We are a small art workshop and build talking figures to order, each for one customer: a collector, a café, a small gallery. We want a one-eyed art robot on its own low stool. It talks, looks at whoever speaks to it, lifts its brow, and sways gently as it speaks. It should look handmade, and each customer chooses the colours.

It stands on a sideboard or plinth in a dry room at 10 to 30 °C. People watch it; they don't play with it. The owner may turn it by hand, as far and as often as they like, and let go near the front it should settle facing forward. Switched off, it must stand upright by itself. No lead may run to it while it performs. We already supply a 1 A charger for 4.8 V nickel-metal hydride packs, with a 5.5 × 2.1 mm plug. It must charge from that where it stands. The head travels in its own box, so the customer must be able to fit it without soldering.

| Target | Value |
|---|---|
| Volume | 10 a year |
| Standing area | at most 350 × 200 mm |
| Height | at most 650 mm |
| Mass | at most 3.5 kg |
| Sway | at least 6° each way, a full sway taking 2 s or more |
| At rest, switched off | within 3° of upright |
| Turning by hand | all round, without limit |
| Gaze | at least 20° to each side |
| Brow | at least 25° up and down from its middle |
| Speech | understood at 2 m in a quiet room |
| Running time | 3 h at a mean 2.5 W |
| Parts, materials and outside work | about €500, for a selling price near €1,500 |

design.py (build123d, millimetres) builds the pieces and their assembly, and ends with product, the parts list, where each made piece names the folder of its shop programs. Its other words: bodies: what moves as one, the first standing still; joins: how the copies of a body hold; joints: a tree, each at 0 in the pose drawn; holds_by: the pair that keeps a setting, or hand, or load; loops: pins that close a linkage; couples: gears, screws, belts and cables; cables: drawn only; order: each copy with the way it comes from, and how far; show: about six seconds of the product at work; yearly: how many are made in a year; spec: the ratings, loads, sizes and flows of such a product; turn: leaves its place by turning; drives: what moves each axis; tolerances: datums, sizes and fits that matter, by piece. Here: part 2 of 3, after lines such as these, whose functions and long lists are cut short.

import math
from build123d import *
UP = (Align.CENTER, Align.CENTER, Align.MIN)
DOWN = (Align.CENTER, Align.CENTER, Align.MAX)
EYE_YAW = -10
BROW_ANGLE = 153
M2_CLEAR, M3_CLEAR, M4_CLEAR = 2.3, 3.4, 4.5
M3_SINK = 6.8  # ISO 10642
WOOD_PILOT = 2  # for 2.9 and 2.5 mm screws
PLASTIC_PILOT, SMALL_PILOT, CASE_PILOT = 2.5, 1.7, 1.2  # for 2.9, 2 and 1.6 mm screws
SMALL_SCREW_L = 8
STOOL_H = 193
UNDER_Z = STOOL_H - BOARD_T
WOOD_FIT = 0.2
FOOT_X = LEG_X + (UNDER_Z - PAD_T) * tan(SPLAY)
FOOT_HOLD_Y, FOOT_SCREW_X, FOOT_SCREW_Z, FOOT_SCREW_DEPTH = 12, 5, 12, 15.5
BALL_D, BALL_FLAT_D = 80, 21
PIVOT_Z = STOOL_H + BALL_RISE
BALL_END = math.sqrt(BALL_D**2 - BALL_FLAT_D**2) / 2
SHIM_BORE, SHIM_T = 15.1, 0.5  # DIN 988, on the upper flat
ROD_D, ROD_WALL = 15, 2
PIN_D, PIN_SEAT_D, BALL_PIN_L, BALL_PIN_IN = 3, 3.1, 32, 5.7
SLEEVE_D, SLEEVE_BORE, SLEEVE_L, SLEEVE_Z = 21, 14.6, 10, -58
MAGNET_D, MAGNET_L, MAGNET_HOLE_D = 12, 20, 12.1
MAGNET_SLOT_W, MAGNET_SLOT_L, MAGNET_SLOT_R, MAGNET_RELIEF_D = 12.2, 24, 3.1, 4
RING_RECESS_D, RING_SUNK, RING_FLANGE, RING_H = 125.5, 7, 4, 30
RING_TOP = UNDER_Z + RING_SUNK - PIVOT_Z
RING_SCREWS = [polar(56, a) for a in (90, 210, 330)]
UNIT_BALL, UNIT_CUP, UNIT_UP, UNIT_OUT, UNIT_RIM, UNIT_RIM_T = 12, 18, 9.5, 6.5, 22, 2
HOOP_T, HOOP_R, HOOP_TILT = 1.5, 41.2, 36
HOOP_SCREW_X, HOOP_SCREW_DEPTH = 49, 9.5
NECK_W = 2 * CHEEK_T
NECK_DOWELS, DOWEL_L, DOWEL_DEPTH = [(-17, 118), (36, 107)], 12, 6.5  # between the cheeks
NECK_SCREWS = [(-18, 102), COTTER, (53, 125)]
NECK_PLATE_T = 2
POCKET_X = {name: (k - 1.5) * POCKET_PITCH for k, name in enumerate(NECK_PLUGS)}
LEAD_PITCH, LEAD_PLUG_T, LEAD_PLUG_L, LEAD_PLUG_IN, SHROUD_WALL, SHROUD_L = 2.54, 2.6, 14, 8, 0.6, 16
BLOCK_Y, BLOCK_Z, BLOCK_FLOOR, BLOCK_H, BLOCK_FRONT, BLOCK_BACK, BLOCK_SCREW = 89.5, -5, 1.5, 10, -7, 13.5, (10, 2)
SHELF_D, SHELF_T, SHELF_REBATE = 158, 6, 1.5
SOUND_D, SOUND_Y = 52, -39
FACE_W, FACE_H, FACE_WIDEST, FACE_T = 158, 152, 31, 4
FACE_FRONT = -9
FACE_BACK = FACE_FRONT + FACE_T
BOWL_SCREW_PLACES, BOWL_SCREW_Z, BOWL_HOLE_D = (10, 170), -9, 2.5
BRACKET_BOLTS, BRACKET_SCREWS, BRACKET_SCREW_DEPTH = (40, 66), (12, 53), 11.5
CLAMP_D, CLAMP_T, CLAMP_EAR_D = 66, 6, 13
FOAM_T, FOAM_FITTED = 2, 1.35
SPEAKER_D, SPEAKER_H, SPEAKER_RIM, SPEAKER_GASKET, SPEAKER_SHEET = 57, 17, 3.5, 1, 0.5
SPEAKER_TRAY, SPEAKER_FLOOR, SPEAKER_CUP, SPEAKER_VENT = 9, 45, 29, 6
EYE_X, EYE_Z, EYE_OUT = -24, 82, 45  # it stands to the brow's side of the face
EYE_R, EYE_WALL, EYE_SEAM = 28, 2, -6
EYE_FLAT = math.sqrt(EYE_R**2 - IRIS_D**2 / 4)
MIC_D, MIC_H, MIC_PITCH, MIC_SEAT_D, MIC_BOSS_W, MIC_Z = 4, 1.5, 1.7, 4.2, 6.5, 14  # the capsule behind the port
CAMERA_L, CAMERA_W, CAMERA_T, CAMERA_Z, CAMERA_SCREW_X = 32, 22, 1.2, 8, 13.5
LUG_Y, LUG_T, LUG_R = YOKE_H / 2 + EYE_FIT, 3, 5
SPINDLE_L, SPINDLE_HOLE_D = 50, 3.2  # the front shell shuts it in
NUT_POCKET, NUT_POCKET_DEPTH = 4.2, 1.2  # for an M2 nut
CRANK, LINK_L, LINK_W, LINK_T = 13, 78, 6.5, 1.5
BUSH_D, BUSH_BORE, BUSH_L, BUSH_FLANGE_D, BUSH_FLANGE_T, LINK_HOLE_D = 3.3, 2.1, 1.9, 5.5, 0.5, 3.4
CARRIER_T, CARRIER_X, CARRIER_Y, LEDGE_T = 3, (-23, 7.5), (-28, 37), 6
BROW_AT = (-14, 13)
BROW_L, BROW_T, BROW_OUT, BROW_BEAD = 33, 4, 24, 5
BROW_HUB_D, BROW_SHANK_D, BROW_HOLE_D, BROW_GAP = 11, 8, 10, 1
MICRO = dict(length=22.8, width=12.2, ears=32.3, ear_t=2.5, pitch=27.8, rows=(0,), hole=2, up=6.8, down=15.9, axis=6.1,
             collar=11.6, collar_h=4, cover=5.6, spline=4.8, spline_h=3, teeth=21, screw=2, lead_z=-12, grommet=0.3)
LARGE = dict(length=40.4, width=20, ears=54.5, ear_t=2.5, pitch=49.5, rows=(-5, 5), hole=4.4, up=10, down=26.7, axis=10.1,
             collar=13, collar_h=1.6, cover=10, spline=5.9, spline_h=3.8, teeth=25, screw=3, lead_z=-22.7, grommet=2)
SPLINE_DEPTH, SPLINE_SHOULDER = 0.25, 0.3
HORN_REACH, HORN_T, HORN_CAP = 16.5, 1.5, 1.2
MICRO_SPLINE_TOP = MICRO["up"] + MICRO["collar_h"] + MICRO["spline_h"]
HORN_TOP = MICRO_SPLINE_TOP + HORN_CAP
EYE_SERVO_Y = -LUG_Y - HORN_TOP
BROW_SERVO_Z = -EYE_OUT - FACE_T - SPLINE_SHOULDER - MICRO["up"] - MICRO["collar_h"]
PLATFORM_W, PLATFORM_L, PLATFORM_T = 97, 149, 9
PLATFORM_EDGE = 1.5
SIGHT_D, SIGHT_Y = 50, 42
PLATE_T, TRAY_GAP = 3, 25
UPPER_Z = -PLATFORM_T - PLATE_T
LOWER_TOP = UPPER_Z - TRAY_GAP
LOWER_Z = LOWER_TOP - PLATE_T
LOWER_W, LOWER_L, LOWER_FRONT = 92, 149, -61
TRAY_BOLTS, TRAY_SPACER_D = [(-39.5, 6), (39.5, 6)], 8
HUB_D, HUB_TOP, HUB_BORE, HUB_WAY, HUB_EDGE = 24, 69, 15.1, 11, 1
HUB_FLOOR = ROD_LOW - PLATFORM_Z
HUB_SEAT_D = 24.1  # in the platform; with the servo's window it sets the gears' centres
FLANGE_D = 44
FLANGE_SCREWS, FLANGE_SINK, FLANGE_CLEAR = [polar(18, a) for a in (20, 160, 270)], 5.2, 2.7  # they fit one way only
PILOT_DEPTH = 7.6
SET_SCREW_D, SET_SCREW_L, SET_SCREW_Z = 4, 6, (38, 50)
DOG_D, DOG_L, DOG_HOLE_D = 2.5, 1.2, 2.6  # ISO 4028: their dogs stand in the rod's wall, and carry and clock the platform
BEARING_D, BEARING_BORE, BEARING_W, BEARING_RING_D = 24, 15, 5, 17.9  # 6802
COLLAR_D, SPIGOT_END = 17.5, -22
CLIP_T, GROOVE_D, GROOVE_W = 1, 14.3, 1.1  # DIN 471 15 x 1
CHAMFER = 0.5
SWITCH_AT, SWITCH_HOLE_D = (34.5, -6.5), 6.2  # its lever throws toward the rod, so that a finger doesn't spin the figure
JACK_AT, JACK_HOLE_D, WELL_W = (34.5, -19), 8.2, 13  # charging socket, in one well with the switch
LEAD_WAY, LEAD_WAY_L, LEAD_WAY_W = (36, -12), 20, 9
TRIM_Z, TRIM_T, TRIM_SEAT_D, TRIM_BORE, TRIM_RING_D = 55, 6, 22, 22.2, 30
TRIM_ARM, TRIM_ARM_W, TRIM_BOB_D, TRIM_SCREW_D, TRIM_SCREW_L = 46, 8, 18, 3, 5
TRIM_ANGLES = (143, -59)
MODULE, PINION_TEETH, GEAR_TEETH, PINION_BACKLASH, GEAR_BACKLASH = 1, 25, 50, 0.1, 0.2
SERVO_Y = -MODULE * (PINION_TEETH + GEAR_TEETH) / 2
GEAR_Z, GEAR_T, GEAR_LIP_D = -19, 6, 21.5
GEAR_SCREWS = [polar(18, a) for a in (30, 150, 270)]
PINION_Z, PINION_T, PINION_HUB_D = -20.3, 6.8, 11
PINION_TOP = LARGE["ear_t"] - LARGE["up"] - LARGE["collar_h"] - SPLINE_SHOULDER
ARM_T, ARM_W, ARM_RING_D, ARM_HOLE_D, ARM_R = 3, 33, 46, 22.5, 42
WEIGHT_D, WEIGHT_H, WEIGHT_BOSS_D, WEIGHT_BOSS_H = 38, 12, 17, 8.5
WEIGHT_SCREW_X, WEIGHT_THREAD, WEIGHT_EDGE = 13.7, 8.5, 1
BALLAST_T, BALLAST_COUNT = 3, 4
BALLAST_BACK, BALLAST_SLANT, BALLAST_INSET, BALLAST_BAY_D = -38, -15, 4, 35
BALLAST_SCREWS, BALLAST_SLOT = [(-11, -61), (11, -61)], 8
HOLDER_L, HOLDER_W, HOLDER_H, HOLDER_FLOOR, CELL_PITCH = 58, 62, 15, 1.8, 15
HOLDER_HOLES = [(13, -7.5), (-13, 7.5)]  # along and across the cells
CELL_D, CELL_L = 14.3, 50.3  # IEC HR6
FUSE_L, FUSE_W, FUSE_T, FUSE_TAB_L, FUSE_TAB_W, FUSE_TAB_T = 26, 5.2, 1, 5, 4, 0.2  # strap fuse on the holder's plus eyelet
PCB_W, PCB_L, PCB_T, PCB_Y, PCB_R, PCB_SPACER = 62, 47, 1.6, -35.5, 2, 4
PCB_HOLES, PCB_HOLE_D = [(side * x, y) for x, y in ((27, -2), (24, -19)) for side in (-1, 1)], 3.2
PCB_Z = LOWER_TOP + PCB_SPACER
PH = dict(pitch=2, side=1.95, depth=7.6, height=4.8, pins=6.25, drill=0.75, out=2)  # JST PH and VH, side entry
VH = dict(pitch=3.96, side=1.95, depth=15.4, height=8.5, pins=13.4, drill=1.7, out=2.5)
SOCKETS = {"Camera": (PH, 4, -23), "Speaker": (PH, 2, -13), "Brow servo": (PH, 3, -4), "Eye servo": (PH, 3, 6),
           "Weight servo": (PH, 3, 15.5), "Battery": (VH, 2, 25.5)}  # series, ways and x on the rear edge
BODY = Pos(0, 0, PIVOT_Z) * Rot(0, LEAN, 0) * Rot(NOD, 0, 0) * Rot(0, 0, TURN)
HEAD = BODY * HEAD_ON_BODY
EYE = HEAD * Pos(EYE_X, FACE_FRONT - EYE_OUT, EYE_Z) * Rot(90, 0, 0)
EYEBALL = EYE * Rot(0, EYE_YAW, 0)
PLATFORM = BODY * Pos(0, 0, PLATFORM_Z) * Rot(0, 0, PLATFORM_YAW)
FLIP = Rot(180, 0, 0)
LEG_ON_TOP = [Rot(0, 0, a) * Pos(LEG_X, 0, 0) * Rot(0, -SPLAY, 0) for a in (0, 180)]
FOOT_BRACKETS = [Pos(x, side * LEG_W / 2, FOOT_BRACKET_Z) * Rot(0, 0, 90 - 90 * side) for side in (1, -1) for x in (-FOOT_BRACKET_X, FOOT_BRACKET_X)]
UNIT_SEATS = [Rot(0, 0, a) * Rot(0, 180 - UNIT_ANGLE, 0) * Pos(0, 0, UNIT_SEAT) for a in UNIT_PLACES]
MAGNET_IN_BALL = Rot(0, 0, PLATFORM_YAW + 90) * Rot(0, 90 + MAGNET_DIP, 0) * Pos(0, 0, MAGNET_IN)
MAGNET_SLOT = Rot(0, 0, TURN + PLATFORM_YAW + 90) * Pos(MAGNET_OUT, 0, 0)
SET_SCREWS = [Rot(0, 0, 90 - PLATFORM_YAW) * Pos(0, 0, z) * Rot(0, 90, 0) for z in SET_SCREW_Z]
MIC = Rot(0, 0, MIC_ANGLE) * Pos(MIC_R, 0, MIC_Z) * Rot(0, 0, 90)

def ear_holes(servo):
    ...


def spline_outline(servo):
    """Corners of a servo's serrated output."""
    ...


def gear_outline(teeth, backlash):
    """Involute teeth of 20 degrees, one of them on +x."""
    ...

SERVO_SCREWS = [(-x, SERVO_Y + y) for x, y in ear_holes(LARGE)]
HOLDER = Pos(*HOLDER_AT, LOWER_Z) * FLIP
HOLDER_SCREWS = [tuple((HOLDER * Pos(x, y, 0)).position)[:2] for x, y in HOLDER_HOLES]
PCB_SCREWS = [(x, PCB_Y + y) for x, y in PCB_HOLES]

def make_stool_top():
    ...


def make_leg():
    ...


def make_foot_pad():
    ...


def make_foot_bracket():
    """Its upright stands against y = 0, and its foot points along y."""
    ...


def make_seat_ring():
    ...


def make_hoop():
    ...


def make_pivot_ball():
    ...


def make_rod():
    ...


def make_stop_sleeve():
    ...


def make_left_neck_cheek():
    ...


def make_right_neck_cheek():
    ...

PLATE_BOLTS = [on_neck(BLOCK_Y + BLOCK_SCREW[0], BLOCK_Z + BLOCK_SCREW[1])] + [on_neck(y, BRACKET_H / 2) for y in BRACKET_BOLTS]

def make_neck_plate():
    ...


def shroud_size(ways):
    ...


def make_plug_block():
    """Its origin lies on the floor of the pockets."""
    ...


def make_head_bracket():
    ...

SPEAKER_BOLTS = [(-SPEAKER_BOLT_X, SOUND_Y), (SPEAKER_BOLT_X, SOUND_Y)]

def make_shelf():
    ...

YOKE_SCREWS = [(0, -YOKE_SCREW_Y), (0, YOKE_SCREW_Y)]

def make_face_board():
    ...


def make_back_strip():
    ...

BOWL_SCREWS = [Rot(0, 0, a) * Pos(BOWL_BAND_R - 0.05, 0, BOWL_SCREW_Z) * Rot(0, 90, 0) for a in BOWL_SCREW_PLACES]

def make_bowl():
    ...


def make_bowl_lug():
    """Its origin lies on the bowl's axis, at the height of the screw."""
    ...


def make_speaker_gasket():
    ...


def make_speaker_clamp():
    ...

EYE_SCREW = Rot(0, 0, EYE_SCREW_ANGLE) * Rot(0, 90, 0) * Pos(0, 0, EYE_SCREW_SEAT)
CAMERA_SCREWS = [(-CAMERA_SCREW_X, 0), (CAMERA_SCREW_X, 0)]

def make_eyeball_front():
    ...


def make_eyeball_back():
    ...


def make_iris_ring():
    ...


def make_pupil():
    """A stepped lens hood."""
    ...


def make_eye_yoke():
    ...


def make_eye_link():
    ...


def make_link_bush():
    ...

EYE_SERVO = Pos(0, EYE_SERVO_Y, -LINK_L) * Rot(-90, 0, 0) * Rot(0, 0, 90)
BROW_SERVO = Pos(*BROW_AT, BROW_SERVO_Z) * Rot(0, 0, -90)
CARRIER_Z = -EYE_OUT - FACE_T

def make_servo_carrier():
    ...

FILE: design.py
def make_brow():
    """Its origin lies on the face's front; the blade points along x."""
    with BuildPart() as brow:
        with BuildSketch(Plane.XZ):
            Polygon((0, BROW_GAP), (BROW_L - 8, BROW_GAP), (BROW_L - BROW_BEAD / 2, BROW_OUT - BROW_BEAD / 2), (6, BROW_OUT - BROW_BEAD / 2), (0, 8), align=None)
        extrude(amount=BROW_T / 2, both=True)
        with BuildSketch(Plane.XY.offset(BROW_OUT - BROW_BEAD / 2)):
            SlotCenterPoint(((BROW_L + 3) / 2, 0), (BROW_L - BROW_BEAD / 2 + 0.5, 0), BROW_BEAD)
            split(bisect_by=Plane.XZ)
        revolve(axis=Axis((0, 0, BROW_OUT - BROW_BEAD / 2), (1, 0, 0)))
        with Locations((0, 0, BROW_GAP)):
            Cone(BROW_HUB_D / 2, BROW_SHANK_D / 2, 8, align=UP)
            Cylinder(BROW_SHANK_D / 2, BROW_GAP + FACE_T, align=DOWN)
        with BuildSketch(Plane.XY.offset(-FACE_T)):
            Polygon(*spline_outline(MICRO), align=None)
        extrude(amount=MICRO["spline_h"] - SPLINE_SHOULDER, mode=Mode.SUBTRACT)
        Cylinder(2.4, BROW_OUT, align=UP, mode=Mode.SUBTRACT)  # the screw seats level with the face
        Hole(M2_CLEAR / 2)
    return brow.part


# ---------------------------------------------------------------- platform
def make_platform_hub():
    groove_top = GEAR_Z
    with BuildPart() as hub:
        with BuildSketch(Plane.XZ):
            Polygon((HUB_WAY / 2 + CHAMFER, SPIGOT_END), (BEARING_BORE / 2 - CHAMFER, SPIGOT_END), (BEARING_BORE / 2, SPIGOT_END + CHAMFER),
                    (BEARING_BORE / 2, groove_top - GROOVE_W), (GROOVE_D / 2, groove_top - GROOVE_W), (GROOVE_D / 2, groove_top), (BEARING_BORE / 2, groove_top),
                    (BEARING_BORE / 2, GEAR_Z + BEARING_W), (COLLAR_D / 2, GEAR_Z + BEARING_W), (COLLAR_D / 2, UPPER_Z),
                    (FLANGE_D / 2, UPPER_Z), (FLANGE_D / 2, -PLATFORM_T), (HUB_D / 2, -PLATFORM_T), (HUB_D / 2, TRIM_Z - CHAMFER),
                    (HUB_D / 2 - CHAMFER, TRIM_Z), (TRIM_SEAT_D / 2, TRIM_Z), (TRIM_SEAT_D / 2, HUB_TOP - HUB_EDGE), (TRIM_SEAT_D / 2 - HUB_EDGE, HUB_TOP),
                    (HUB_BORE / 2 + CHAMFER, HUB_TOP), (HUB_BORE / 2, HUB_TOP - CHAMFER), (HUB_BORE / 2, HUB_FLOOR), (HUB_WAY / 2, HUB_FLOOR),
                    (HUB_WAY / 2, SPIGOT_END + CHAMFER), align=None)
        revolve(axis=Axis.Z)
        with Locations(*[Pos(x, y, UPPER_Z) * FLIP for x, y in FLANGE_SCREWS]):
            CounterSinkHole(FLANGE_CLEAR / 2, FLANGE_SINK / 2, PLATE_T, counter_sink_angle=90)
        with Locations(*SET_SCREWS):
            Cylinder(SET_SCREW_D / 2, HUB_D, align=UP, mode=Mode.SUBTRACT)
    return hub.part


def make_trim_weight():
    with BuildPart() as trim:
        with BuildSketch() as outline:
            Circle(TRIM_RING_D / 2)
            Rectangle(TRIM_ARM, TRIM_ARM_W, align=(Align.MIN, Align.CENTER))
            with Locations((TRIM_ARM, 0)):
                Circle(TRIM_BOB_D / 2)
            fillet([v for v in outline.vertices() if abs(v.Y) > 1], TRIM_ARM_W / 2)
            Circle(TRIM_BORE / 2, mode=Mode.SUBTRACT)
        extrude(amount=TRIM_T)
        with Locations(Location((0, 0, TRIM_T / 2), (0, -90, 0))):
            Cylinder(TRIM_SCREW_D / 2, TRIM_RING_D, align=UP, mode=Mode.SUBTRACT)
    return trim.part


SERVO_WINDOW_X = LARGE["length"] / 2 - LARGE["axis"]
SERVO_WINDOW = (LARGE["length"] + 1, LARGE["width"] + WOOD_FIT, 2.1)
WELL = ((Vector(SWITCH_AT) + Vector(JACK_AT)) / 2, SWITCH_AT, WELL_W)


def make_platform():
    with BuildPart() as platform:
        with BuildSketch():
            Ellipse(PLATFORM_W / 2, PLATFORM_L / 2)
        extrude(amount=-PLATFORM_T)
        fillet(platform.edges().group_by(Axis.Z)[-1], PLATFORM_EDGE)
        with BuildSketch():
            Circle(HUB_SEAT_D / 2)
            with Locations((0, SIGHT_Y)):
                Circle(SIGHT_D / 2)
            with Locations((SERVO_WINDOW_X, SERVO_Y)):
                RectangleRounded(*SERVO_WINDOW)
            SlotCenterPoint(*WELL)
        extrude(amount=-PLATFORM_T, mode=Mode.SUBTRACT)
        with Locations(*TRAY_BOLTS):
            Hole(M4_CLEAR / 2)
        with Locations(*SERVO_SCREWS):
            Hole(WOOD_PILOT / 2)
        with Locations(*[(x, y, -PLATFORM_T) for x, y in FLANGE_SCREWS + BALLAST_SCREWS]):
            Cylinder(WOOD_PILOT / 2, PILOT_DEPTH, align=UP, mode=Mode.SUBTRACT)
    return platform.part


def make_upper_tray_plate():
    with BuildPart() as plate:
        with BuildSketch():
            Ellipse(PLATFORM_W / 2, PLATFORM_L / 2)
            Circle(FLANGE_D / 2 + 0.5, mode=Mode.SUBTRACT)
            SlotCenterPoint((3.5, SERVO_Y), (0, SERVO_Y), LARGE["collar"] + 2, mode=Mode.SUBTRACT)
        extrude(amount=PLATE_T)
        with Locations(*TRAY_BOLTS):
            Hole(M4_CLEAR / 2)
        with Locations(*BALLAST_SCREWS):
            Hole(M3_CLEAR / 2)
        with Locations(SWITCH_AT):
            Hole(SWITCH_HOLE_D / 2)
        with Locations(JACK_AT):
            Hole(JACK_HOLE_D / 2)
    return plate.part


def make_lower_tray_plate():
    with BuildPart() as plate:
        with BuildSketch():
            Ellipse(LOWER_W / 2, LOWER_L / 2)
            with Locations((0, LOWER_FRONT)):
                Rectangle(LOWER_W, LOWER_L, align=(Align.CENTER, Align.MAX), mode=Mode.SUBTRACT)
            with Locations(LEAD_WAY):
                SlotOverall(LEAD_WAY_L, LEAD_WAY_W, rotation=90, mode=Mode.SUBTRACT)
        extrude(amount=PLATE_T)
        with Locations(*TRAY_BOLTS):
            Hole(M4_CLEAR / 2)
        with Locations(*HOLDER_SCREWS, *PCB_SCREWS):
            Hole(M3_CLEAR / 2)
    return plate.part


def make_weight_gear():
    teeth = gear_outline(GEAR_TEETH, GEAR_BACKLASH)
    with BuildPart() as gear:
        extrude(teeth, amount=GEAR_T)
        Hole(GEAR_LIP_D / 2)
        Cylinder(BEARING_D / 2, BEARING_W, align=UP, mode=Mode.SUBTRACT)  # M7 seat for a 6802 bearing
        Cone(BEARING_D / 2 + CHAMFER, BEARING_D / 2, CHAMFER, align=UP, mode=Mode.SUBTRACT)
        with Locations(*[(x, y, GEAR_T) for x, y in GEAR_SCREWS]):
            CounterSinkHole(M3_CLEAR / 2, M3_SINK / 2, counter_sink_angle=90)
    return gear.part


WEIGHT_SCREWS = [(-WEIGHT_SCREW_X, ARM_R), (WEIGHT_SCREW_X, ARM_R)]


def make_weight_arm():
    with BuildPart() as arm:
        with BuildSketch():
            Circle(ARM_RING_D / 2)
            with Locations((0, ARM_R)):
                Circle(WEIGHT_D / 2)
            Rectangle(ARM_W, ARM_R, align=(Align.CENTER, Align.MIN))
            Circle(ARM_HOLE_D / 2, mode=Mode.SUBTRACT)
            with Locations((0, ARM_R)):
                Circle((WEIGHT_BOSS_D + 0.3) / 2, mode=Mode.SUBTRACT)
        extrude(amount=ARM_T)
        with Locations(*GEAR_SCREWS):
            Hole(1.5)  # M3
        with Locations(*[(x, y, ARM_T) for x, y in WEIGHT_SCREWS]):
            CounterSinkHole(M3_CLEAR / 2, M3_SINK / 2, counter_sink_angle=90)
    return arm.part


def make_weight():
    with BuildPart() as weight:
        Cylinder(WEIGHT_D / 2, WEIGHT_H, align=DOWN)
        Cylinder(WEIGHT_BOSS_D / 2, WEIGHT_BOSS_H, align=UP)
        rims = weight.edges().filter_by(GeomType.CIRCLE).group_by(Axis.Z)
        chamfer(rims[0] + rims[-1], WEIGHT_EDGE)
        with Locations((-WEIGHT_SCREW_X, 0), (WEIGHT_SCREW_X, 0)):
            Cylinder(1.5, WEIGHT_THREAD, align=DOWN, mode=Mode.SUBTRACT)  # M3
            Cylinder(1.25, WEIGHT_THREAD + 2, align=DOWN, mode=Mode.SUBTRACT)
    return weight.part


def make_ballast_plate():
    with BuildPart() as plate:
        with BuildSketch() as outline:
            Ellipse(PLATFORM_W / 2 - BALLAST_INSET, PLATFORM_L / 2 - BALLAST_INSET)
            with Locations(Location((0, BALLAST_BACK), BALLAST_SLANT)):
                Rectangle(PLATFORM_L, PLATFORM_L, align=(Align.CENTER, Align.MIN), mode=Mode.SUBTRACT)
            with Locations((0, SERVO_Y)):
                Circle(BALLAST_BAY_D / 2, mode=Mode.SUBTRACT)  # room for the pinion
            fillet(outline.vertices().sort_by(Axis.Y)[-4:], 2)
            with Locations(*BALLAST_SCREWS):
                SlotOverall(BALLAST_SLOT, M3_CLEAR, mode=Mode.SUBTRACT)
        extrude(amount=-BALLAST_T)
    return plate.part


def ways_of(series, ways):
    return [(k - (ways - 1) / 2) * series["pitch"] for k in range(ways)]


def make_controller_board():
    with BuildPart() as board:
        with BuildSketch():
            RectangleRounded(PCB_W, PCB_L, PCB_R)
        extrude(amount=PCB_T)
        with Locations(*PCB_HOLES):
            Hole(PCB_HOLE_D / 2)
        for series, ways, x in SOCKETS.values():
            with Locations(*[(x + way, PCB_L / 2 - series["pins"]) for way in ways_of(series, ways)]):
                Hole(series["drill"] / 2)
    return board.part


# ---------------------------------------------------------------- bought units
def make_transfer_unit_housing():
    middle, lip = UNIT_BALL / 2 - UNIT_OUT, 2.5
    with BuildPart() as housing:
        Cylinder(UNIT_CUP / 2, UNIT_UP, align=UP)
        fillet(housing.edges().group_by(Axis.Z)[-1], 2)
        Cylinder(UNIT_RIM / 2, UNIT_RIM_T, align=DOWN)
        Cone(6.5, UNIT_CUP / 2 + 0.5, lip, align=DOWN)
        with Locations((0, 0, middle)):
            Sphere(UNIT_BALL / 2 + 0.1, mode=Mode.SUBTRACT)
    return housing.part


def make_transfer_unit_ball():
    with BuildPart() as ball:
        with Locations((0, 0, UNIT_BALL / 2 - UNIT_OUT)):
            Sphere(UNIT_BALL / 2)
    return ball.part


def case_screws(servo):
    middle, reach = servo["axis"] - servo["length"] / 2, servo["length"] / 2 - servo["width"] / 8
    return [(middle + end * reach, side * servo["width"] * 3 / 8, -servo["down"]) for end in (-1, 1) for side in (-1, 1)]


def servo_case(servo):
    middle, top = servo["axis"] - servo["length"] / 2, servo["up"] + servo["collar_h"]
    with BuildPart() as case:
        with BuildSketch(Plane.XY.offset(-servo["down"])):
            with Locations((middle, 0)):
                RectangleRounded(servo["length"], servo["width"], servo["width"] / 12)
        extrude(amount=servo["up"] + servo["down"])
        for z in (-0.15 * servo["down"], -0.8 * servo["down"]):  # seams between lid, middle and floor
            with BuildSketch(Plane.XY.offset(z)):
                with Locations((middle, 0)):
                    Rectangle(servo["length"] + 1, servo["width"] + 1)
                    RectangleRounded(servo["length"] - 0.5, servo["width"] - 0.5, servo["width"] / 12, mode=Mode.SUBTRACT)
            extrude(amount=0.3, mode=Mode.SUBTRACT)
        with BuildSketch():
            with Locations((middle, 0)):
                RectangleRounded(servo["ears"], servo["width"], servo["width"] / 6)
            with Locations(*ear_holes(servo)):
                Circle(servo["hole"] / 2, mode=Mode.SUBTRACT)
        extrude(amount=servo["ear_t"])
        with BuildSketch(Plane.XY.offset(servo["up"])):
            Circle(servo["collar"] / 2)
            with Locations((-servo["collar"] / 2 - 1, 0)):
                Circle(servo["cover"] / 2)
        extrude(amount=servo["collar_h"])
        with Locations((0, 0, top)):
            Cylinder(servo["spline"] / 2 + 0.85, 4, align=DOWN, mode=Mode.SUBTRACT)
        with Locations((servo["axis"], 0, servo["lead_z"])):  # the lead's grommet
            Box(2 * servo["grommet"], servo["width"] / 3.5, servo["width"] / 6)
        with Locations(*case_screws(servo)):
            Cylinder(servo["width"] / 13, 1, align=UP, mode=Mode.SUBTRACT)
    return case.part


def servo_output(servo):
    top = servo["up"] + servo["collar_h"]
    with BuildPart() as output:
        with Locations((0, 0, top + SPLINE_SHOULDER)):
            Cylinder(servo["spline"] / 2 + 0.8, 4 + SPLINE_SHOULDER, align=DOWN)
        with BuildSketch(Plane.XY.offset(top)):
            Polygon(*spline_outline(servo), align=None)
        extrude(amount=servo["spline_h"])
        with Locations((0, 0, top + servo["spline_h"])):
            Cylinder(servo["screw"] / 2, servo["spline_h"] + 1, align=DOWN, mode=Mode.SUBTRACT)
    return output.part


def make_weight_servo_case():
    shell = servo_case(LARGE)
    with BuildPart() as case:
        add(shell)
        with Locations(*case_screws(LARGE)):  # four screws hold floor and middle together
            Cylinder(CASE_PILOT / 2, SMALL_SCREW_L + 2, align=UP, mode=Mode.SUBTRACT)
    return case.part


def make_weight_servo_output():
    return servo_output(LARGE)


def make_pinion():
    teeth = gear_outline(PINION_TEETH, PINION_BACKLASH)
    with BuildPart() as pinion:
        extrude(teeth, amount=PINION_T)
        Cylinder(PINION_HUB_D / 2, PINION_TOP - PINION_Z, align=UP)
        with BuildSketch():
            Polygon(*spline_outline(LARGE), align=None)  # 25-tooth servo spline
        extrude(amount=PINION_TOP - PINION_Z, mode=Mode.SUBTRACT)
    return pinion.part


def make_micro_servo_case():
    return servo_case(MICRO)


def make_micro_servo_output():
    return servo_output(MICRO)


def make_servo_horn():
    low = MICRO["up"] + MICRO["collar_h"] + SPLINE_SHOULDER
    with BuildPart() as horn:
        with Locations((0, 0, low)):
            Cylinder(3.6, HORN_TOP - low, align=UP)
        with BuildSketch(Plane.XY.offset(HORN_TOP)):
            SlotCenterPoint((CRANK / 2, 0), (0, 0), 2 * (HORN_REACH - CRANK) - 1)
        extrude(amount=-HORN_T)
        with BuildSketch(Plane.XY.offset(low)):
            Polygon(*spline_outline(MICRO), align=None)
        extrude(amount=MICRO_SPLINE_TOP - low, mode=Mode.SUBTRACT)
        with Locations((0, 0), (CRANK, 0)):
            Hole(M2_CLEAR / 2)
    return horn.part


def make_speaker_basket():
    a, b, g, t = SPEAKER_D / 2 - SPEAKER_RIM - 0.8, SPEAKER_FLOOR / 2, -SPEAKER_GASKET, SPEAKER_SHEET
    with BuildPart() as basket:
        with BuildSketch(Plane.XZ):
            Polygon((0, -SPEAKER_TRAY), (b, -SPEAKER_TRAY), (a, g), (SPEAKER_D / 2, g), (SPEAKER_D / 2, g - t), (a + t, g - t),
                    (b + 0.4, -SPEAKER_TRAY - t), (0, -SPEAKER_TRAY - t), align=None)
        revolve(axis=Axis.Z)
        with PolarLocations((SPEAKER_CUP + SPEAKER_FLOOR) / 4, 6):
            Hole(SPEAKER_VENT / 2)
        with Locations((0, 0, -SPEAKER_H)):
            Cylinder(SPEAKER_CUP / 2, SPEAKER_H - SPEAKER_TRAY, align=UP)
        with Locations((0, (SPEAKER_FLOOR + SPEAKER_CUP) / 4, -SPEAKER_TRAY - t)):
            Box(11, 7, 0.6, align=DOWN)  # terminals
    return basket.part


def make_speaker_cone():
    a, g, c, low, t = SPEAKER_D / 2 - SPEAKER_RIM, -SPEAKER_GASKET, 10.5, 0.6 - SPEAKER_TRAY, 0.25
    with BuildPart() as cone:
        with BuildSketch(Plane.XZ):
            with BuildLine():
                for up in (0, t):
                    ThreePointArc((a - 0.8, g + up), (a - 2.8, g + up + 0.4), (a - 4.8, g + up))
                    Line((a - 4.8, g + up), (c, low + up))
                    ThreePointArc((c, low + up), (c / 2, low + up + 2), (0, low + up + 2.6))
                Polyline((a - 0.8, g), (SPEAKER_D / 2, g), (SPEAKER_D / 2, 0), (a, 0), (a, g + t), (a - 0.8, g + t))  # gasket
                Line((0, low + 2.6), (0, low + 2.6 + t))
            make_face()
        revolve(axis=Axis.Z)
    return cone.part


def make_camera_module():
    with BuildPart() as camera:
        with BuildSketch():
            RectangleRounded(CAMERA_L, CAMERA_W, 2)
            with Locations(*CAMERA_SCREWS):
                Circle(M2_CLEAR / 2, mode=Mode.SUBTRACT)
        extrude(amount=CAMERA_T)
        Box(14, 14, 6, align=UP)
        Cylinder(6, 11, align=UP)  # M12 lens
        with Locations((0, 0, 8.5)):
            Sphere(3.9)
    return camera.part


def make_microphone():
    with BuildPart() as capsule:
        Cylinder(MIC_D / 2, MIC_H, align=UP)
        fillet(capsule.edges().sort_by(Axis.Z)[-1], 0.25)
        with GridLocations(MIC_PITCH, 0, 2, 1):
            Cylinder(0.45, 0.2, align=DOWN)  # solder pads
    return capsule.part


def make_magnet():
    with BuildPart() as magnet:
        Cylinder(MAGNET_D / 2, MAGNET_L, align=UP)
        chamfer(magnet.edges().filter_by(GeomType.CIRCLE), 0.2)
    return magnet.part


def make_bearing_inner_ring():
    with BuildPart() as ring:
        Cylinder(BEARING_RING_D / 2, BEARING_W, align=UP)
        Hole(BEARING_BORE / 2)
        chamfer(ring.edges().filter_by(GeomType.CIRCLE).group_by(SortBy.RADIUS)[0], 0.3)
    return ring.part


def make_bearing_outer_ring():
    with BuildPart() as ring:
        Cylinder(BEARING_D / 2, BEARING_W, align=UP)
        chamfer(ring.edges().filter_by(GeomType.CIRCLE), 0.3)
        Hole(BEARING_RING_D / 2 + 0.05)
        with Locations((0, 0, 0), (0, 0, BEARING_W)):
            Cylinder(BEARING_D / 2 - 1.1, 0.6, mode=Mode.SUBTRACT)  # the shields lie below the faces
    return ring.part


def make_circlip():
    inner, lug, gap = GROOVE_D / 2, 3.6, 3.3
    with BuildPart() as clip:
        with BuildSketch():
            with Locations((0, 0.4)):
                Circle(inner + 1.8)
            Rectangle(10, inner + lug, align=(Align.CENTER, Align.MAX))
            Circle(inner + lug, mode=Mode.INTERSECT)
            Circle(inner, mode=Mode.SUBTRACT)
            Rectangle(gap, 2 * inner, align=(Align.CENTER, Align.MAX), mode=Mode.SUBTRACT)
            with Locations((-3.3, -8.4), (3.3, -8.4)):
                Circle(0.85, mode=Mode.SUBTRACT)
        extrude(amount=-CLIP_T)
    return clip.part


SWITCH_PIVOT, SWITCH_THROW, SWITCH_TAGS = 6.9, 20, (-4.7, 0, 4.7)  # on, common, off
JACK_L = 13


def make_switch_body():
    with BuildPart() as body:
        Box(13.2, 7.9, 9.7, align=DOWN)
        Cylinder(3, 9, align=UP)  # M6 x 0.75 bush
        with Locations((0, 0, 4.5)):
            Cylinder(2.2, 9, align=UP, mode=Mode.SUBTRACT)
        with Locations(*[(x, 0, -9.7) for x in SWITCH_TAGS]):
            Box(0.8, 2, 4.2, align=DOWN)
    return body.part


def make_switch_lever():
    with BuildPart() as lever:
        with Locations(Location((0, 0, SWITCH_PIVOT), (0, -SWITCH_THROW / 2, 0))):
            Sphere(2.15)
            Cone(1, 1.25, 9, align=UP)
            with Locations((0, 0, 9)):
                Sphere(1.3)
    return lever.part


def make_charging_socket():
    with BuildPart() as socket:
        Cylinder(5, 2, align=UP)
        Cylinder(4, 8, align=DOWN)  # M8 x 1
        Cylinder(3.25, JACK_L, align=DOWN)
        with Locations((0, 0, -7.5)):  # for a 5.5 x 2.1 barrel plug
            Cylinder(2.85, JACK_L, align=UP, mode=Mode.SUBTRACT)
            Cylinder(1, 8, align=UP)
    return socket.part


def make_fuse():
    """A strap with a tab at each end; the first tab lies on the origin."""
    with BuildPart() as fuse:
        with Locations((0, (FUSE_TAB_L - FUSE_L) / 2)):
            Box(FUSE_TAB_W, FUSE_L, FUSE_TAB_T, align=UP)
            Box(FUSE_W, FUSE_L - 2 * FUSE_TAB_L, FUSE_T)
    return fuse.part


CELL_ROWS = [((k - 1.5) * CELL_PITCH, 1 if k % 2 else -1) for k in range(4)]
CELL_Z = HOLDER_FLOOR + CELL_D / 2
HOLDER_WALL, CONTACT_T, EYELET_D = 1.5, 0.4, 2.5
CONTACT_X = HOLDER_L / 2 - HOLDER_WALL - CONTACT_T


def make_cell_holder():
    with BuildPart() as holder:
        with BuildSketch():
            RectangleRounded(HOLDER_L, HOLDER_W, 1)
        extrude(amount=HOLDER_H)
        with Locations((0, 0, HOLDER_FLOOR)):
            Box(HOLDER_L - 2 * HOLDER_WALL, HOLDER_W - 2.2, HOLDER_H, align=UP, mode=Mode.SUBTRACT)
            with GridLocations(HOLDER_L * 0.6, 0, 2, 1):  # clips that reach past the cells' middles
                Box(5, HOLDER_W - 1, CELL_D / 2 + 3, align=UP)
        with Locations(*[Location((0, y, CELL_Z), (0, 90, 0)) for y, _ in CELL_ROWS]):
            Cylinder(CELL_D / 2 + 0.2, CELL_L - 4, mode=Mode.SUBTRACT)
        with Locations((0, 0, HOLDER_H)):
            Box(HOLDER_L / 2, 2 * HOLDER_W, HOLDER_H, mode=Mode.SUBTRACT)  # room for fingers
        with Locations(*[Location((0, y, CELL_Z), (0, 90, 0)) for y, _ in CELL_ROWS]):
            Hole(EYELET_D / 2)
        with Locations(*[(x, y, HOLDER_FLOOR) for x, y in HOLDER_HOLES]):
            CounterSinkHole(1.6, M3_SINK / 2, counter_sink_angle=90)
    return holder.part


def make_cell_contact(spring, bridge):
    """A plate with its back on z = 0: it bridges two cells, or has an eyelet for a lead."""
    free = 2 * CONTACT_X - CELL_L + 0.3  # the spring presses on the cell
    with BuildPart() as contact:
        with Locations((0, bridge * CELL_PITCH / 2)):
            Box(10, 11 + bridge * CELL_PITCH, CONTACT_T, align=UP)
        if spring:
            with Locations((0, 0, CONTACT_T)):
                Cone(4.3, 2.3, free, align=UP)
                Cone(3.6, 1.6, free, align=UP, mode=Mode.SUBTRACT)
        with Locations(*[(0, k * CELL_PITCH) for k in range(1 + bridge)]):
            Cylinder(EYELET_D / 2, HOLDER_WALL + (0 if bridge else 0.5), align=DOWN)
    return contact.part


def make_cell():
    with BuildPart() as cell:
        Cylinder(CELL_D / 2, CELL_L - 1.2, align=UP)
        chamfer(cell.edges().filter_by(GeomType.CIRCLE), 0.4)
        Cylinder(2.55, CELL_L, align=UP)
    return cell.part


def make_grommet():
    with BuildPart() as grommet:
        Cylinder(HUB_WAY / 2 + 0.15, 6, align=DOWN)
        chamfer(grommet.edges().sort_by(Axis.Z)[0], 0.3)
        Cylinder(HUB_WAY / 2 + 1.5, 0.8, align=UP)
        Hole(HUB_WAY / 2 - 0.6)
    return grommet.part


def make_socket(series, ways):
    """Its mouth lies on y = 0 and faces +y."""
    width, standing = (ways - 1) * series["pitch"] + 2 * series["side"], (Align.CENTER, Align.MAX, Align.MIN)
    with BuildPart() as socket:
        Box(width, series["depth"], series["height"], align=standing)
        with Locations((0, 0, 0.6)):
            Box(width - 1.2, series["pins"] - 1.5, series["height"] - 1.2, align=standing, mode=Mode.SUBTRACT)
            Box(1.6, series["pins"] - 1.5, series["height"], align=standing, mode=Mode.SUBTRACT)  # keyway
        with Locations(*[(x, -series["pins"]) for x in ways_of(series, ways)]):
            Cylinder(series["drill"] / 2 - 0.05, 3.4, align=DOWN)
    return socket.part


def make_plug(series, ways):
    width, standing = (ways - 1) * series["pitch"] + 2 * series["side"], (Align.CENTER, Align.MAX, Align.MIN)
    with BuildPart() as plug:
        with Locations((0, series["out"], 0.6)):
            Box(width - 1.15, series["pins"] - 1.5 + series["out"], series["height"] - 1.2, align=standing)
            Box(1.4, series["pins"] - 1.5 + series["out"], series["height"] - 0.6, align=standing)  # key
            Box(width - 0.1, 1, series["height"] - 1.2, align=standing)  # grip
    return plug.part


def make_lead_socket(ways):
    """The shrouded pins at the end of a lead; its tail lies on z = 0."""
    with BuildPart() as socket:
        Box(*shroud_size(ways), SHROUD_L, align=UP)
        with Locations((0, 0, SHROUD_L)):
            Box(LEAD_PLUG_T, ways * LEAD_PITCH, LEAD_PLUG_IN, align=DOWN, mode=Mode.SUBTRACT)
            with Locations((LEAD_PLUG_T / 2, (ways - 1) * LEAD_PITCH / 2)):
                Box(2 * SHROUD_WALL, 1.2, LEAD_PLUG_IN, align=DOWN, mode=Mode.SUBTRACT)  # keyway
    return socket.part


def make_lead_plug(ways):
    with BuildPart() as plug:
        with Locations((0, 0, SHROUD_L - LEAD_PLUG_IN)):
            Box(LEAD_PLUG_T, ways * LEAD_PITCH + 0.04, LEAD_PLUG_L, align=UP)
            with Locations((LEAD_PLUG_T / 2, (ways - 1) * LEAD_PITCH / 2)):
                Box(2 * SHROUD_WALL, 1, LEAD_PLUG_L, align=UP)  # key
    return plug.part


# ---------------------------------------------------------------- fasteners
def make_pan_screw(d, length, head, high, point=0):
    with BuildPart() as screw:
        Cylinder(head / 2, high, align=UP)
        fillet(screw.edges().sort_by(Axis.Z)[-1], 0.55 * high)
        with Locations((0, 0, high), Location((0, 0, high), (0, 0, 90))):
            Box(0.52 * head, 0.13 * head, 0.55 * high, align=DOWN, mode=Mode.SUBTRACT)
        Cylinder(d / 2, length - point, align=DOWN)
        if point:
            with Locations((0, 0, -length)):
                Cone(0.2, d / 2, point, align=UP)
    return screw.part


def make_cap_screw(d, length, head, key):
    with BuildPart() as screw:
        Cylinder(head / 2, d, align=UP)
        chamfer(screw.edges().sort_by(Axis.Z)[-1], d / 10)
        Cylinder(d / 2, length, align=DOWN)
        with BuildSketch(Plane.XY.offset(d)):
            RegularPolygon(key / 2, 6, major_radius=False)
        extrude(amount=-0.6 * d, mode=Mode.SUBTRACT)
    return screw.part


def make_sunk_screw(d, length, head, key, point=0):
    with BuildPart() as screw:
        Cone(d / 2, head / 2, (head - d) / 2, align=DOWN)
        Cylinder(d / 2, length - point, align=DOWN)
        if point:
            with Locations((0, 0, -length)):
                Cone(0.1, d / 2, point, align=UP)
        with BuildSketch():
            RegularPolygon(key / 2, 6, major_radius=False)
        extrude(amount=-0.44 * d, mode=Mode.SUBTRACT)
    return screw.part


def make_set_screw(d, length, key, dog=0):
    with BuildPart() as screw:
        Cylinder(d / 2, length - dog, align=DOWN)
        chamfer(screw.edges().sort_by(Axis.Z)[0], 0.35)
        if dog:
            Cylinder(DOG_D / 2, length, align=DOWN)
        with BuildSketch():
            RegularPolygon(key / 2, 6, major_radius=False)
        extrude(amount=-1.5, mode=Mode.SUBTRACT)
    return screw.part


def make_nut(d, flats, high, collar=0):
    with BuildPart() as nut:
        with BuildSketch():
            RegularPolygon(flats / 2, 6, major_radius=False)
        extrude(amount=high - collar)
        if collar:
            Cylinder(flats / 2 - 0.1, high, align=UP)
        Hole(d / 2)
    return nut.part


def make_ring(bore, d, high):
    with BuildPart() as ring:
        Cylinder(d / 2, high, align=UP)
        Hole(bore / 2)
    return ring.part


def make_pin(d, length):
    with BuildPart() as pin:
        Cylinder(d / 2, length, align=UP)
        chamfer(pin.edges().filter_by(GeomType.CIRCLE), 0.3)
    return pin.part


# ---------------------------------------------------------------- places
WASHER_T, M3_WASHER_T = 0.8, 0.5
TOP = Pos(0, 0, UNDER_Z)
PIVOT = Pos(0, 0, PIVOT_Z)
NECK_SIDE = NECK_W / 2 + NECK_PLATE_T

CLAMP = HEAD * Pos(0, SOUND_Y, -SHELF_T)
SPEAKER = CLAMP * Pos(0, 0, -FOAM_FITTED)
BLOCK = HEAD * Pos(0, BLOCK_Y, BLOCK_Z)
POCKET = {name: BLOCK * Pos(x, 0, 0) for name, x in POCKET_X.items()}
HORN = EYE * Pos(0, EYE_SERVO_Y, -LINK_L) * Rot(0, EYE_YAW, 0) * Rot(-90, 0, 0)
EYE_CRANK = EYEBALL * Pos(CRANK, -LUG_Y, 0) * Rot(-90, 0, 0)
HORN_CRANK = HORN * Pos(CRANK, 0, HORN_TOP)
BROW = EYE * Pos(*BROW_AT, -EYE_OUT) * Rot(0, 0, BROW_ANGLE)
WEIGHT_SERVO = PLATFORM * Pos(0, SERVO_Y, LARGE["ear_t"]) * Rot(0, 180, 0)
PINION_PHASE = 90  # a tooth faces the gear's gap
PINION = PLATFORM * Pos(0, SERVO_Y, PINION_Z) * Rot(0, 0, PINION_PHASE)
SWITCH = PLATFORM * Pos(*SWITCH_AT, UPPER_Z)
JACK = PLATFORM * Pos(*JACK_AT, -PLATFORM_T)
FUSE = PLATFORM * HOLDER * Pos(HOLDER_L / 2 + FUSE_T / 2, CELL_ROWS[3][0], CELL_Z) * Rot(0, 90, 0)
TRIMS = [PLATFORM * Pos(0, 0, TRIM_Z + k * TRIM_T) * Rot(0, 0, a) for k, a in enumerate(TRIM_ANGLES)]
SOCKET_AT = {name: PLATFORM * Pos(x, PCB_Y + PCB_L / 2, PCB_Z + PCB_T) for name, (_, _, x) in SOCKETS.items()}
SERVO_SOCKETS = [SOCKET_AT[name] for name in ("Brow servo", "Eye servo", "Weight servo")]
CELL_ENDS = [PLATFORM * HOLDER * Pos(-way * (CONTACT_X + CONTACT_T), y, CELL_Z) * Rot(0, 90 * way, 0) for y, way in CELL_ROWS]

if __name__ == "__main__":
    leg, pad, neck_plate, bush, ballast = make_leg(), make_foot_pad(), make_neck_plate(), make_link_bush(), make_ballast_plate()
    unit_housing, unit_ball, cell, magnet = make_transfer_unit_housing(), make_transfer_unit_ball(), make_cell(), make_magnet()
    trim, trim_screw = make_trim_weight(), make_set_screw(TRIM_SCREW_D, TRIM_SCREW_L, 1.5)
    dowel, case_screw = make_pin(PIN_D, DOWEL_L), make_pan_screw(1.6, SMALL_SCREW_L, 3, 1.33, 1.28)
    micro_case, micro_output = make_micro_servo_case(), make_micro_servo_output()
    servo_socket, servo_plug, bridge = make_socket(PH, 3), make_plug(PH, 3), make_cell_contact(True, True)
    short_screw, long_screw = make_pan_screw(2.9, 9.5, 5.5, 2.4, 2.3), make_pan_screw(2.9, 16, 5.5, 2.4, 2.3)
    small_screw, ballast_screw = make_pan_screw(2, SMALL_SCREW_L, 3.8, 1.66, 1.6), make_pan_screw(2.9, 22, 5.5, 2.4, 2.3)
    neck_screw, board_screw = make_pan_screw(3, 30, 5.6, 2.4), make_pan_screw(3, 12, 5.6, 2.4)
    link_screw, horn_screw = make_pan_screw(2, 6, 4, 1.6), make_pan_screw(2, 4, 4, 1.6)
    speaker_bolt, tray_bolt = make_cap_screw(4, 20, 7, 3), make_cap_screw(4, 50, 7, 3)
    sunk_screw, holder_screw = make_sunk_screw(3, 10, 6.7, 2), make_sunk_screw(3, 8, 6.7, 2)
    flange_screw, set_screw = make_sunk_screw(2.5, 10, 5, 1.5, 3), make_set_screw(SET_SCREW_D, SET_SCREW_L, 2, DOG_L)
    m2_nut, m3_nut, lock_nut = make_nut(2, 4, 1.6), make_nut(3, 5.5, 2.4), make_nut(4, 7, 5, 1.6)
    washer, tray_spacer, board_spacer = make_ring(4.3, 9, WASHER_T), make_ring(4.3, TRAY_SPACER_D, TRAY_GAP), make_ring(3.2, 6, PCB_SPACER)
    bowl_lug, m3_washer, lead_socket, lead_plug = make_bowl_lug(), make_ring(3.2, 7, M3_WASHER_T), make_lead_socket(3), make_lead_plug(3)
    foot_bracket = make_foot_bracket()
    across = Plane.YZ.location

    assembly = Compound(children=[
        TOP * make_stool_top(),  # Stool top-1
        *[TOP * place * leg for place in LEG_ON_TOP],  # Leg
        *[Pos(x, 0, 0) * pad for x in (FOOT_X, -FOOT_X)],  # Foot pad
        *[place * foot_bracket for place in FOOT_BRACKETS],  # Foot bracket
        *[place * Pos(x, HOOP_T, FOOT_SCREW_Z) * Rot(-90, 0, 0) * long_screw for place in FOOT_BRACKETS for x in (-FOOT_SCREW_X, FOOT_SCREW_X)],  # Foot screw
        TOP * MAGNET_SLOT * Pos(0, 0, RING_SUNK + MAGNET_SLOT_W - MAGNET_D / 2) * Rot(0, 90, 0) * magnet,  # Stool magnet-1
        PIVOT * make_seat_ring(),  # Seat ring-1
        *[PIVOT * place * unit_housing for place in UNIT_SEATS],  # Transfer unit housing
        *[PIVOT * place * unit_ball for place in UNIT_SEATS],  # Transfer unit ball
        *[PIVOT * Pos(x, y, RING_TOP - RING_FLANGE) * FLIP * long_screw for x, y in RING_SCREWS],  # Ring screw
        PIVOT * make_hoop(),  # Hoop-1
        *[Pos(x, 0, STOOL_H + HOOP_T) * short_screw for x in (-HOOP_SCREW_X, HOOP_SCREW_X)],  # Hoop screw
        BODY * make_pivot_ball(),  # Pivot ball-1
        BODY * make_rod(),  # Rod-1
        BODY * Rot(-90, 0, 0) * Pos(0, 0, BALL_PIN_IN) * make_pin(PIN_D, BALL_PIN_L),  # Ball pin-1
        BODY * MAGNET_IN_BALL * magnet,  # Ball magnet-1
        BODY * Pos(0, 0, BALL_END) * make_ring(SHIM_BORE, BALL_FLAT_D, SHIM_T),  # Ball collar-1
        BODY * Pos(0, 0, SLEEVE_Z) * make_stop_sleeve(),  # Stop sleeve-1
        PLATFORM * Pos(0, 0, SPIGOT_END) * FLIP * make_grommet(),  # Grommet-1
        BODY * Pos(-NECK_W / 2, 0, 0) * across * make_left_neck_cheek(),  # Left neck cheek-1
        BODY * Pos(NECK_W / 2, 0, 0) * across * Rot(0, 180, 0) * make_right_neck_cheek(),  # Right neck cheek-1
        *[BODY * Pos(-DOWEL_DEPTH, y, z) * across * dowel for y, z in NECK_DOWELS],  # Neck dowel
        *[BODY * Pos(x, 0, 0) * across * neck_plate for x in (-NECK_SIDE, NECK_W / 2)],  # Neck plate
        *[BODY * Pos(-NECK_SIDE, y, z) * Rot(0, -90, 0) * neck_screw for y, z in NECK_SCREWS + PLATE_BOLTS],  # Neck screw
        *[BODY * Pos(NECK_SIDE, y, z) * Rot(0, 90, 0) * m3_nut for y, z in NECK_SCREWS + PLATE_BOLTS],  # Neck nut
        BLOCK * make_plug_block(),  # Plug block-1
        *[POCKET[name] * lead_socket for name in ("Brow servo", "Eye servo")],  # Servo lead socket
        *[POCKET[name] * lead_plug for name in ("Brow servo", "Eye servo")],  # Servo lead plug
        POCKET["Camera"] * make_lead_socket(4),  # Camera lead socket-1
        POCKET["Camera"] * make_lead_plug(4),  # Camera lead plug-1
        POCKET["Speaker"] * make_lead_socket(2),  # Speaker lead socket-1
        POCKET["Speaker"] * make_lead_plug(2),  # Speaker lead plug-1
        HEAD * make_head_bracket(),  # Head bracket-1
        *[HEAD * Pos(0, y, -SHELF_T) * FLIP * long_screw for y in BRACKET_SCREWS],  # Bracket screw
        HEAD * make_shelf(),  # Shelf-1
        HEAD * Pos(0, FACE_BACK, 0) * Rot(90, 0, 0) * make_face_board(),  # Face board-1
        HEAD * Pos(0, FACE_FRONT, 0) * make_back_strip(),  # Back strip-1
        HEAD * make_bowl(),  # Bowl-1
        *[HEAD * Rot(0, 0, a) * Pos(0, 0, BOWL_SCREW_Z) * bowl_lug for a in BOWL_SCREW_PLACES],  # Bowl lug
        *[HEAD * place * small_screw for place in BOWL_SCREWS],  # Bowl screw
        SPEAKER * make_speaker_gasket(),  # Speaker gasket-1
        SPEAKER * make_speaker_basket(),  # Speaker basket-1
        SPEAKER * make_speaker_cone(),  # Speaker cone-1
        CLAMP * make_speaker_clamp(),  # Speaker clamp-1
        *[HEAD * Pos(x, y, WASHER_T) * speaker_bolt for x, y in SPEAKER_BOLTS],  # Speaker bolt
        *[HEAD * Pos(x, y, 0) * washer for x, y in SPEAKER_BOLTS],  # Speaker washer
        *[HEAD * Pos(x, y, -SHELF_T - CLAMP_T) * FLIP * lock_nut for x, y in SPEAKER_BOLTS],  # Speaker nut
        EYE * make_eye_yoke(),  # Eye yoke-1
        EYE * make_servo_carrier(),  # Servo carrier-1
        *[EYE * Pos(x, y, CARRIER_Z - CARRIER_T) * FLIP * long_screw for x, y in YOKE_SCREWS],  # Yoke screw
        EYEBALL * Rot(90, 0, 0) * Pos(0, 0, -SPINDLE_L / 2) * make_pin(PIN_D, SPINDLE_L),  # Eye spindle-1
        EYEBALL * make_eyeball_back(),  # Eyeball back-1
        EYEBALL * make_eyeball_front(),  # Eyeball front-1
        EYEBALL * EYE_SCREW * short_screw,  # Eyeball screw-1
        EYEBALL * Pos(0, 0, EYE_FLAT) * make_iris_ring(),  # Iris ring-1
        EYEBALL * Pos(0, 0, EYE_FLAT - EYE_WALL) * make_pupil(),  # Pupil-1
        EYEBALL * Pos(0, 0, CAMERA_Z) * make_camera_module(),  # Camera module-1
        *[EYEBALL * Pos(x, y, CAMERA_Z) * FLIP * small_screw for x, y in CAMERA_SCREWS],  # Camera screw
        EYEBALL * MIC * make_microphone(),  # Microphone-1
        EYE * EYE_SERVO * micro_case,  # Eye servo case-1
        HORN * micro_output,  # Eye servo output-1
        HORN * make_servo_horn(),  # Eye servo horn-1
        *[EYE * EYE_SERVO * Pos(x, y, MICRO["ear_t"]) * small_screw for x, y in ear_holes(MICRO)],  # Eye servo screw
        EYE_CRANK * Rot(0, 0, -EYE_YAW) * Pos(0, 0, (BUSH_L - LINK_T) / 2) * make_eye_link(),  # Eye link-1
        *[place * bush for place in (EYE_CRANK, HORN_CRANK)],  # Link bush
        *[place * Pos(0, 0, BUSH_L + BUSH_FLANGE_T) * link_screw for place in (EYE_CRANK, HORN_CRANK)],  # Link screw
        *[place * Pos(0, 0, -t) * FLIP * m2_nut for place, t in ((EYE_CRANK, LUG_T - NUT_POCKET_DEPTH), (HORN_CRANK, HORN_T))],  # Link nut
        EYE * BROW_SERVO * micro_case,  # Brow servo case-1
        BROW * Pos(0, 0, BROW_SERVO_Z + EYE_OUT) * micro_output,  # Brow servo output-1
        *[EYE * BROW_SERVO * Pos(x, y, 0) * FLIP * small_screw for x, y in ear_holes(MICRO)],  # Brow servo screw
        BROW * make_brow(),  # Brow-1
        *[place * horn_screw for place in (HORN * Pos(0, 0, HORN_TOP), BROW)],  # Horn screw
        PLATFORM * make_platform_hub(),  # Platform hub-1
        *[PLATFORM * place * Pos(0, 0, ROD_D / 2 + SET_SCREW_L - DOG_L) * set_screw for place in SET_SCREWS],  # Hub set screw
        *[place * trim for place in TRIMS],  # Trim weight
        *[place * Pos(-TRIM_SEAT_D / 2 - TRIM_SCREW_L, 0, TRIM_T / 2) * Rot(0, -90, 0) * trim_screw for place in TRIMS],  # Trim screw
        PLATFORM * make_platform(),  # Platform-1
        *[PLATFORM * Pos(x, y, UPPER_Z + 0.1) * FLIP * flange_screw for x, y in FLANGE_SCREWS],  # Flange screw
        PLATFORM * Pos(0, 0, UPPER_Z) * make_upper_tray_plate(),  # Upper tray plate-1
        PLATFORM * Pos(0, 0, LOWER_Z) * make_lower_tray_plate(),  # Lower tray plate-1
        *[PLATFORM * Pos(x, y, LOWER_TOP) * tray_spacer for x, y in TRAY_BOLTS],  # Tray spacer
        *[PLATFORM * Pos(x, y, LOWER_Z - WASHER_T) * FLIP * tray_bolt for x, y in TRAY_BOLTS],  # Tray bolt
        *[PLATFORM * Pos(x, y, z) * washer for z in (LOWER_Z - WASHER_T, 0) for x, y in TRAY_BOLTS],  # Tray washer
        *[PLATFORM * Pos(x, y, WASHER_T) * lock_nut for x, y in TRAY_BOLTS],  # Tray nut
        WEIGHT_SERVO * make_weight_servo_case(),  # Weight servo case-1
        WEIGHT_SERVO * Rot(0, 0, 180 - PINION_PHASE) * make_weight_servo_output(),  # Weight servo output-1
        *[WEIGHT_SERVO * Pos(x, y, z + 1) * FLIP * case_screw for x, y, z in case_screws(LARGE)],  # Weight servo case screw
        *[PLATFORM * Pos(x, y, LARGE["ear_t"]) * m3_washer for x, y in SERVO_SCREWS],  # Weight servo washer
        *[PLATFORM * Pos(x, y, LARGE["ear_t"] + M3_WASHER_T) * short_screw for x, y in SERVO_SCREWS],  # Weight servo screw
        PINION * make_pinion(),  # Pinion-1
        PINION * FLIP * make_ring(3.2, 9, WASHER_T),  # Pinion washer-1
        PINION * FLIP * Pos(0, 0, WASHER_T) * board_screw,  # Pinion screw-1
        PLATFORM * Pos(0, 0, GEAR_Z) * make_weight_gear(),  # Weight gear-1
        PLATFORM * Pos(0, 0, GEAR_Z) * make_bearing_inner_ring(),  # Gear bearing inner ring-1
        PLATFORM * Pos(0, 0, GEAR_Z) * make_bearing_outer_ring(),  # Gear bearing outer ring-1
        PLATFORM * Pos(0, 0, GEAR_Z) * make_circlip(),  # Circlip-1
        PLATFORM * Pos(0, 0, GEAR_Z - ARM_T) * make_weight_arm(),  # Weight arm-1
        PLATFORM * Pos(0, ARM_R, GEAR_Z - ARM_T) * make_weight(),  # Weight-1
        *[PLATFORM * Pos(x, y, GEAR_Z + GEAR_T - 0.05) * sunk_screw for x, y in GEAR_SCREWS],  # Gear screw
        *[PLATFORM * Pos(x, y, GEAR_Z - 0.05) * sunk_screw for x, y in WEIGHT_SCREWS],  # Weight screw
        *[PLATFORM * Pos(0, 0, UPPER_Z - k * BALLAST_T) * ballast for k in range(BALLAST_COUNT)],  # Ballast plate
        *[PLATFORM * Pos(x, y, UPPER_Z - BALLAST_COUNT * BALLAST_T) * FLIP * ballast_screw for x, y in BALLAST_SCREWS],  # Ballast screw
        SWITCH * make_switch_body(),  # Main switch body-1
        SWITCH * make_switch_lever(),  # Main switch lever-1
        SWITCH * Pos(0, 0, PLATE_T) * make_nut(6, 8, 2),  # Main switch nut-1
        JACK * make_charging_socket(),  # Charging socket-1
        JACK * Pos(0, 0, -PLATE_T) * FLIP * make_nut(8, 11, 2),  # Charging socket nut-1
        PLATFORM * Pos(0, PCB_Y, PCB_Z) * make_controller_board(),  # Controller board-1
        *[PLATFORM * Pos(x, y, LOWER_TOP) * board_spacer for x, y in PCB_SCREWS],  # Board spacer
        *[PLATFORM * Pos(x, y, LOWER_Z) * FLIP * board_screw for x, y in PCB_SCREWS],  # Board screw
        *[PLATFORM * Pos(x, y, PCB_Z + PCB_T) * m3_nut for x, y in PCB_SCREWS],  # Board nut
        SOCKET_AT["Camera"] * make_socket(PH, 4),  # Camera socket-1
        SOCKET_AT["Camera"] * make_plug(PH, 4),  # Camera plug-1
        SOCKET_AT["Speaker"] * make_socket(PH, 2),  # Speaker socket-1
        SOCKET_AT["Speaker"] * make_plug(PH, 2),  # Speaker plug-1
        *[place * servo_socket for place in SERVO_SOCKETS],  # Servo socket
        *[place * servo_plug for place in SERVO_SOCKETS],  # Servo plug
        SOCKET_AT["Battery"] * make_socket(VH, 2),  # Battery socket-1
        SOCKET_AT["Battery"] * make_plug(VH, 2),  # Battery plug-1
        PLATFORM * HOLDER * make_cell_holder(),  # Cell holder-1
        CELL_ENDS[0] * make_cell_contact(True, False),  # Minus contact-1
        *[place * Rot(0, 0, 180) * bridge for place in CELL_ENDS[1:]],  # Cell bridge
        CELL_ENDS[0] * Pos(0, 3 * CELL_PITCH, 0) * make_cell_contact(False, False),  # Plus contact-1
        FUSE * make_fuse(),  # Fuse-1
        *[PLATFORM * HOLDER * Pos(way * (CONTACT_X - CELL_L), y, CELL_Z) * Rot(0, 90 * way, 0) * cell for y, way in CELL_ROWS],  # Cell
        *[PLATFORM * HOLDER * Pos(x, y, HOLDER_FLOOR - 0.05) * holder_screw for x, y in HOLDER_HOLES],  # Holder screw
        *[PLATFORM * Pos(x, y, LOWER_TOP) * m3_nut for x, y in HOLDER_SCREWS],  # Holder nut
    ])


def made(name, material, finish, **more):
    return {name: {"folder": name.lower().replace(" ", "_"), "material": material, "finish": finish, **more}}


def bought(what, *names, **more):
    return {name: {"bought": what, **more} for name in names}


def output_thread(servo):
    top = servo["up"] + servo["collar_h"] + servo["spline_h"]
    return [{"male": False, "d": servo["screw"], "pitch": {2: 0.4, 3: 0.5}[servo["screw"]], "from": [0, 0, top], "to": [0, 0, top - servo["spline_h"] - 1]}]


MICRO_SERVO = "hobby servo micro 13 g, metal gears, potentiometer, 0.18 N m and 0.8 A at 4.8 V"
LARGE_SERVO = "hobby servo standard 40 g, 180 degrees, potentiometer, 0.54 N m at 4.8 V"
TRANSFER_UNIT = "ball castor 12, press-in 18, steel ball, 8 kg"
LOUDSPEAKER = "full-range speaker with paper cone, 57 across, 8 ohm, 2 W"
MAIN_SWITCH = "short-lever power switch, on-on, SPDT, bush M6 x 0.75, 5 A at 28 V DC"
CELL_HOLDER = "battery holder 4 x AA, 58 x 62 x 16, with solder eyelets"
CONNECTOR = dict(material="nylon with tinned brass contacts", finish="white plastic", grams=0.3)
LEAD_END = dict(material="ABS with tinned brass contacts", finish="black plastic", grams=0.45)

PIECES = {
    **made("Stool top", "plywood", "#58301f paint"),
    **made("Leg", "plywood", "maple"),
    **made("Foot pad", "felt", "dark grey felt"),
    **made("Foot bracket", "mild steel S235", "#6b3a2a paint"),
    **made("Seat ring", "acetal (POM)", "black plastic"),
    **made("Hoop", "mild steel S235", "#6b3a2a paint"),
    **made("Pivot ball", "phenolic laminate", "#1c2384 plastic"),
    **made("Rod", "aluminium 6063-T6", "aluminium"),
    **made("Stop sleeve", "rubber", "black rubber"),
    **made("Left neck cheek", "plywood", "maple"),
    **made("Right neck cheek", "plywood", "maple"),
    **made("Neck plate", "phenolic laminate", "#38151a plastic"),
    **made("Plug block", "PETG", "#38151a plastic"),
    **made("Head bracket", "pine", "pine"),
    **made("Shelf", "plywood", "maple"),
    **made("Face board", "plywood", "maple"),
    **made("Back strip", "pine", "pine"),
    **made("Bowl", "PETG", "white plastic"),
    **made("Bowl lug", "plywood", "maple"),
    **made("Speaker gasket", "foam", "black foam"),
    **made("Speaker clamp", "plywood", "maple"),
    **made("Eye yoke", "PETG", "#e8dcc0 plastic"),
    **made("Servo carrier", "PETG", "#e8dcc0 plastic"),
    **made("Eyeball back", "resin", "#e8dcc0 plastic"),
    **made("Eyeball front", "ABS", "#0389a0 paint"),  # its bosses carry the warm camera board
    **made("Iris ring", "maple", "maple"),
    **made("Pupil", "resin", "black plastic"),
    **made("Eye link", "acetal (POM)", "white plastic"),
    **made("Link bush", "brass C360", "brass"),
    **made("Brow", "resin", "white plastic"),
    **made("Platform hub", "aluminium 6061-T6", "aluminium"),
    **made("Platform", "plywood", "#2e1c18 paint"),
    **made("Upper tray plate", "acrylic", "clear"),
    **made("Lower tray plate", "acrylic", "clear"),
    **made("Weight gear", "steel C45", "blackened steel"),
    **made("Weight arm", "mild steel S235", "zinc steel"),
    **made("Weight", "free-cutting steel 11SMnPb30", "zinc steel"),
    **made("Ballast plate", "mild steel S235", "zinc steel"),
    **made("Trim weight", "mild steel S235", "blackened steel"),
    **made("Controller board", "FR4", "green"),
    **bought(TRANSFER_UNIT, "Transfer unit housing", material="zinc steel", finish="zinc steel", grams=15.8),
    **bought(TRANSFER_UNIT, "Transfer unit ball", material="bearing steel", finish="chrome", grams=7.1),
    **bought(LARGE_SERVO, "Weight servo case", material="pa6, glass-filled", finish="black plastic", grams=38.8),
    **bought(LARGE_SERVO, "Weight servo output", material="brass", finish="brass", grams=1.2, threads=output_thread(LARGE)),
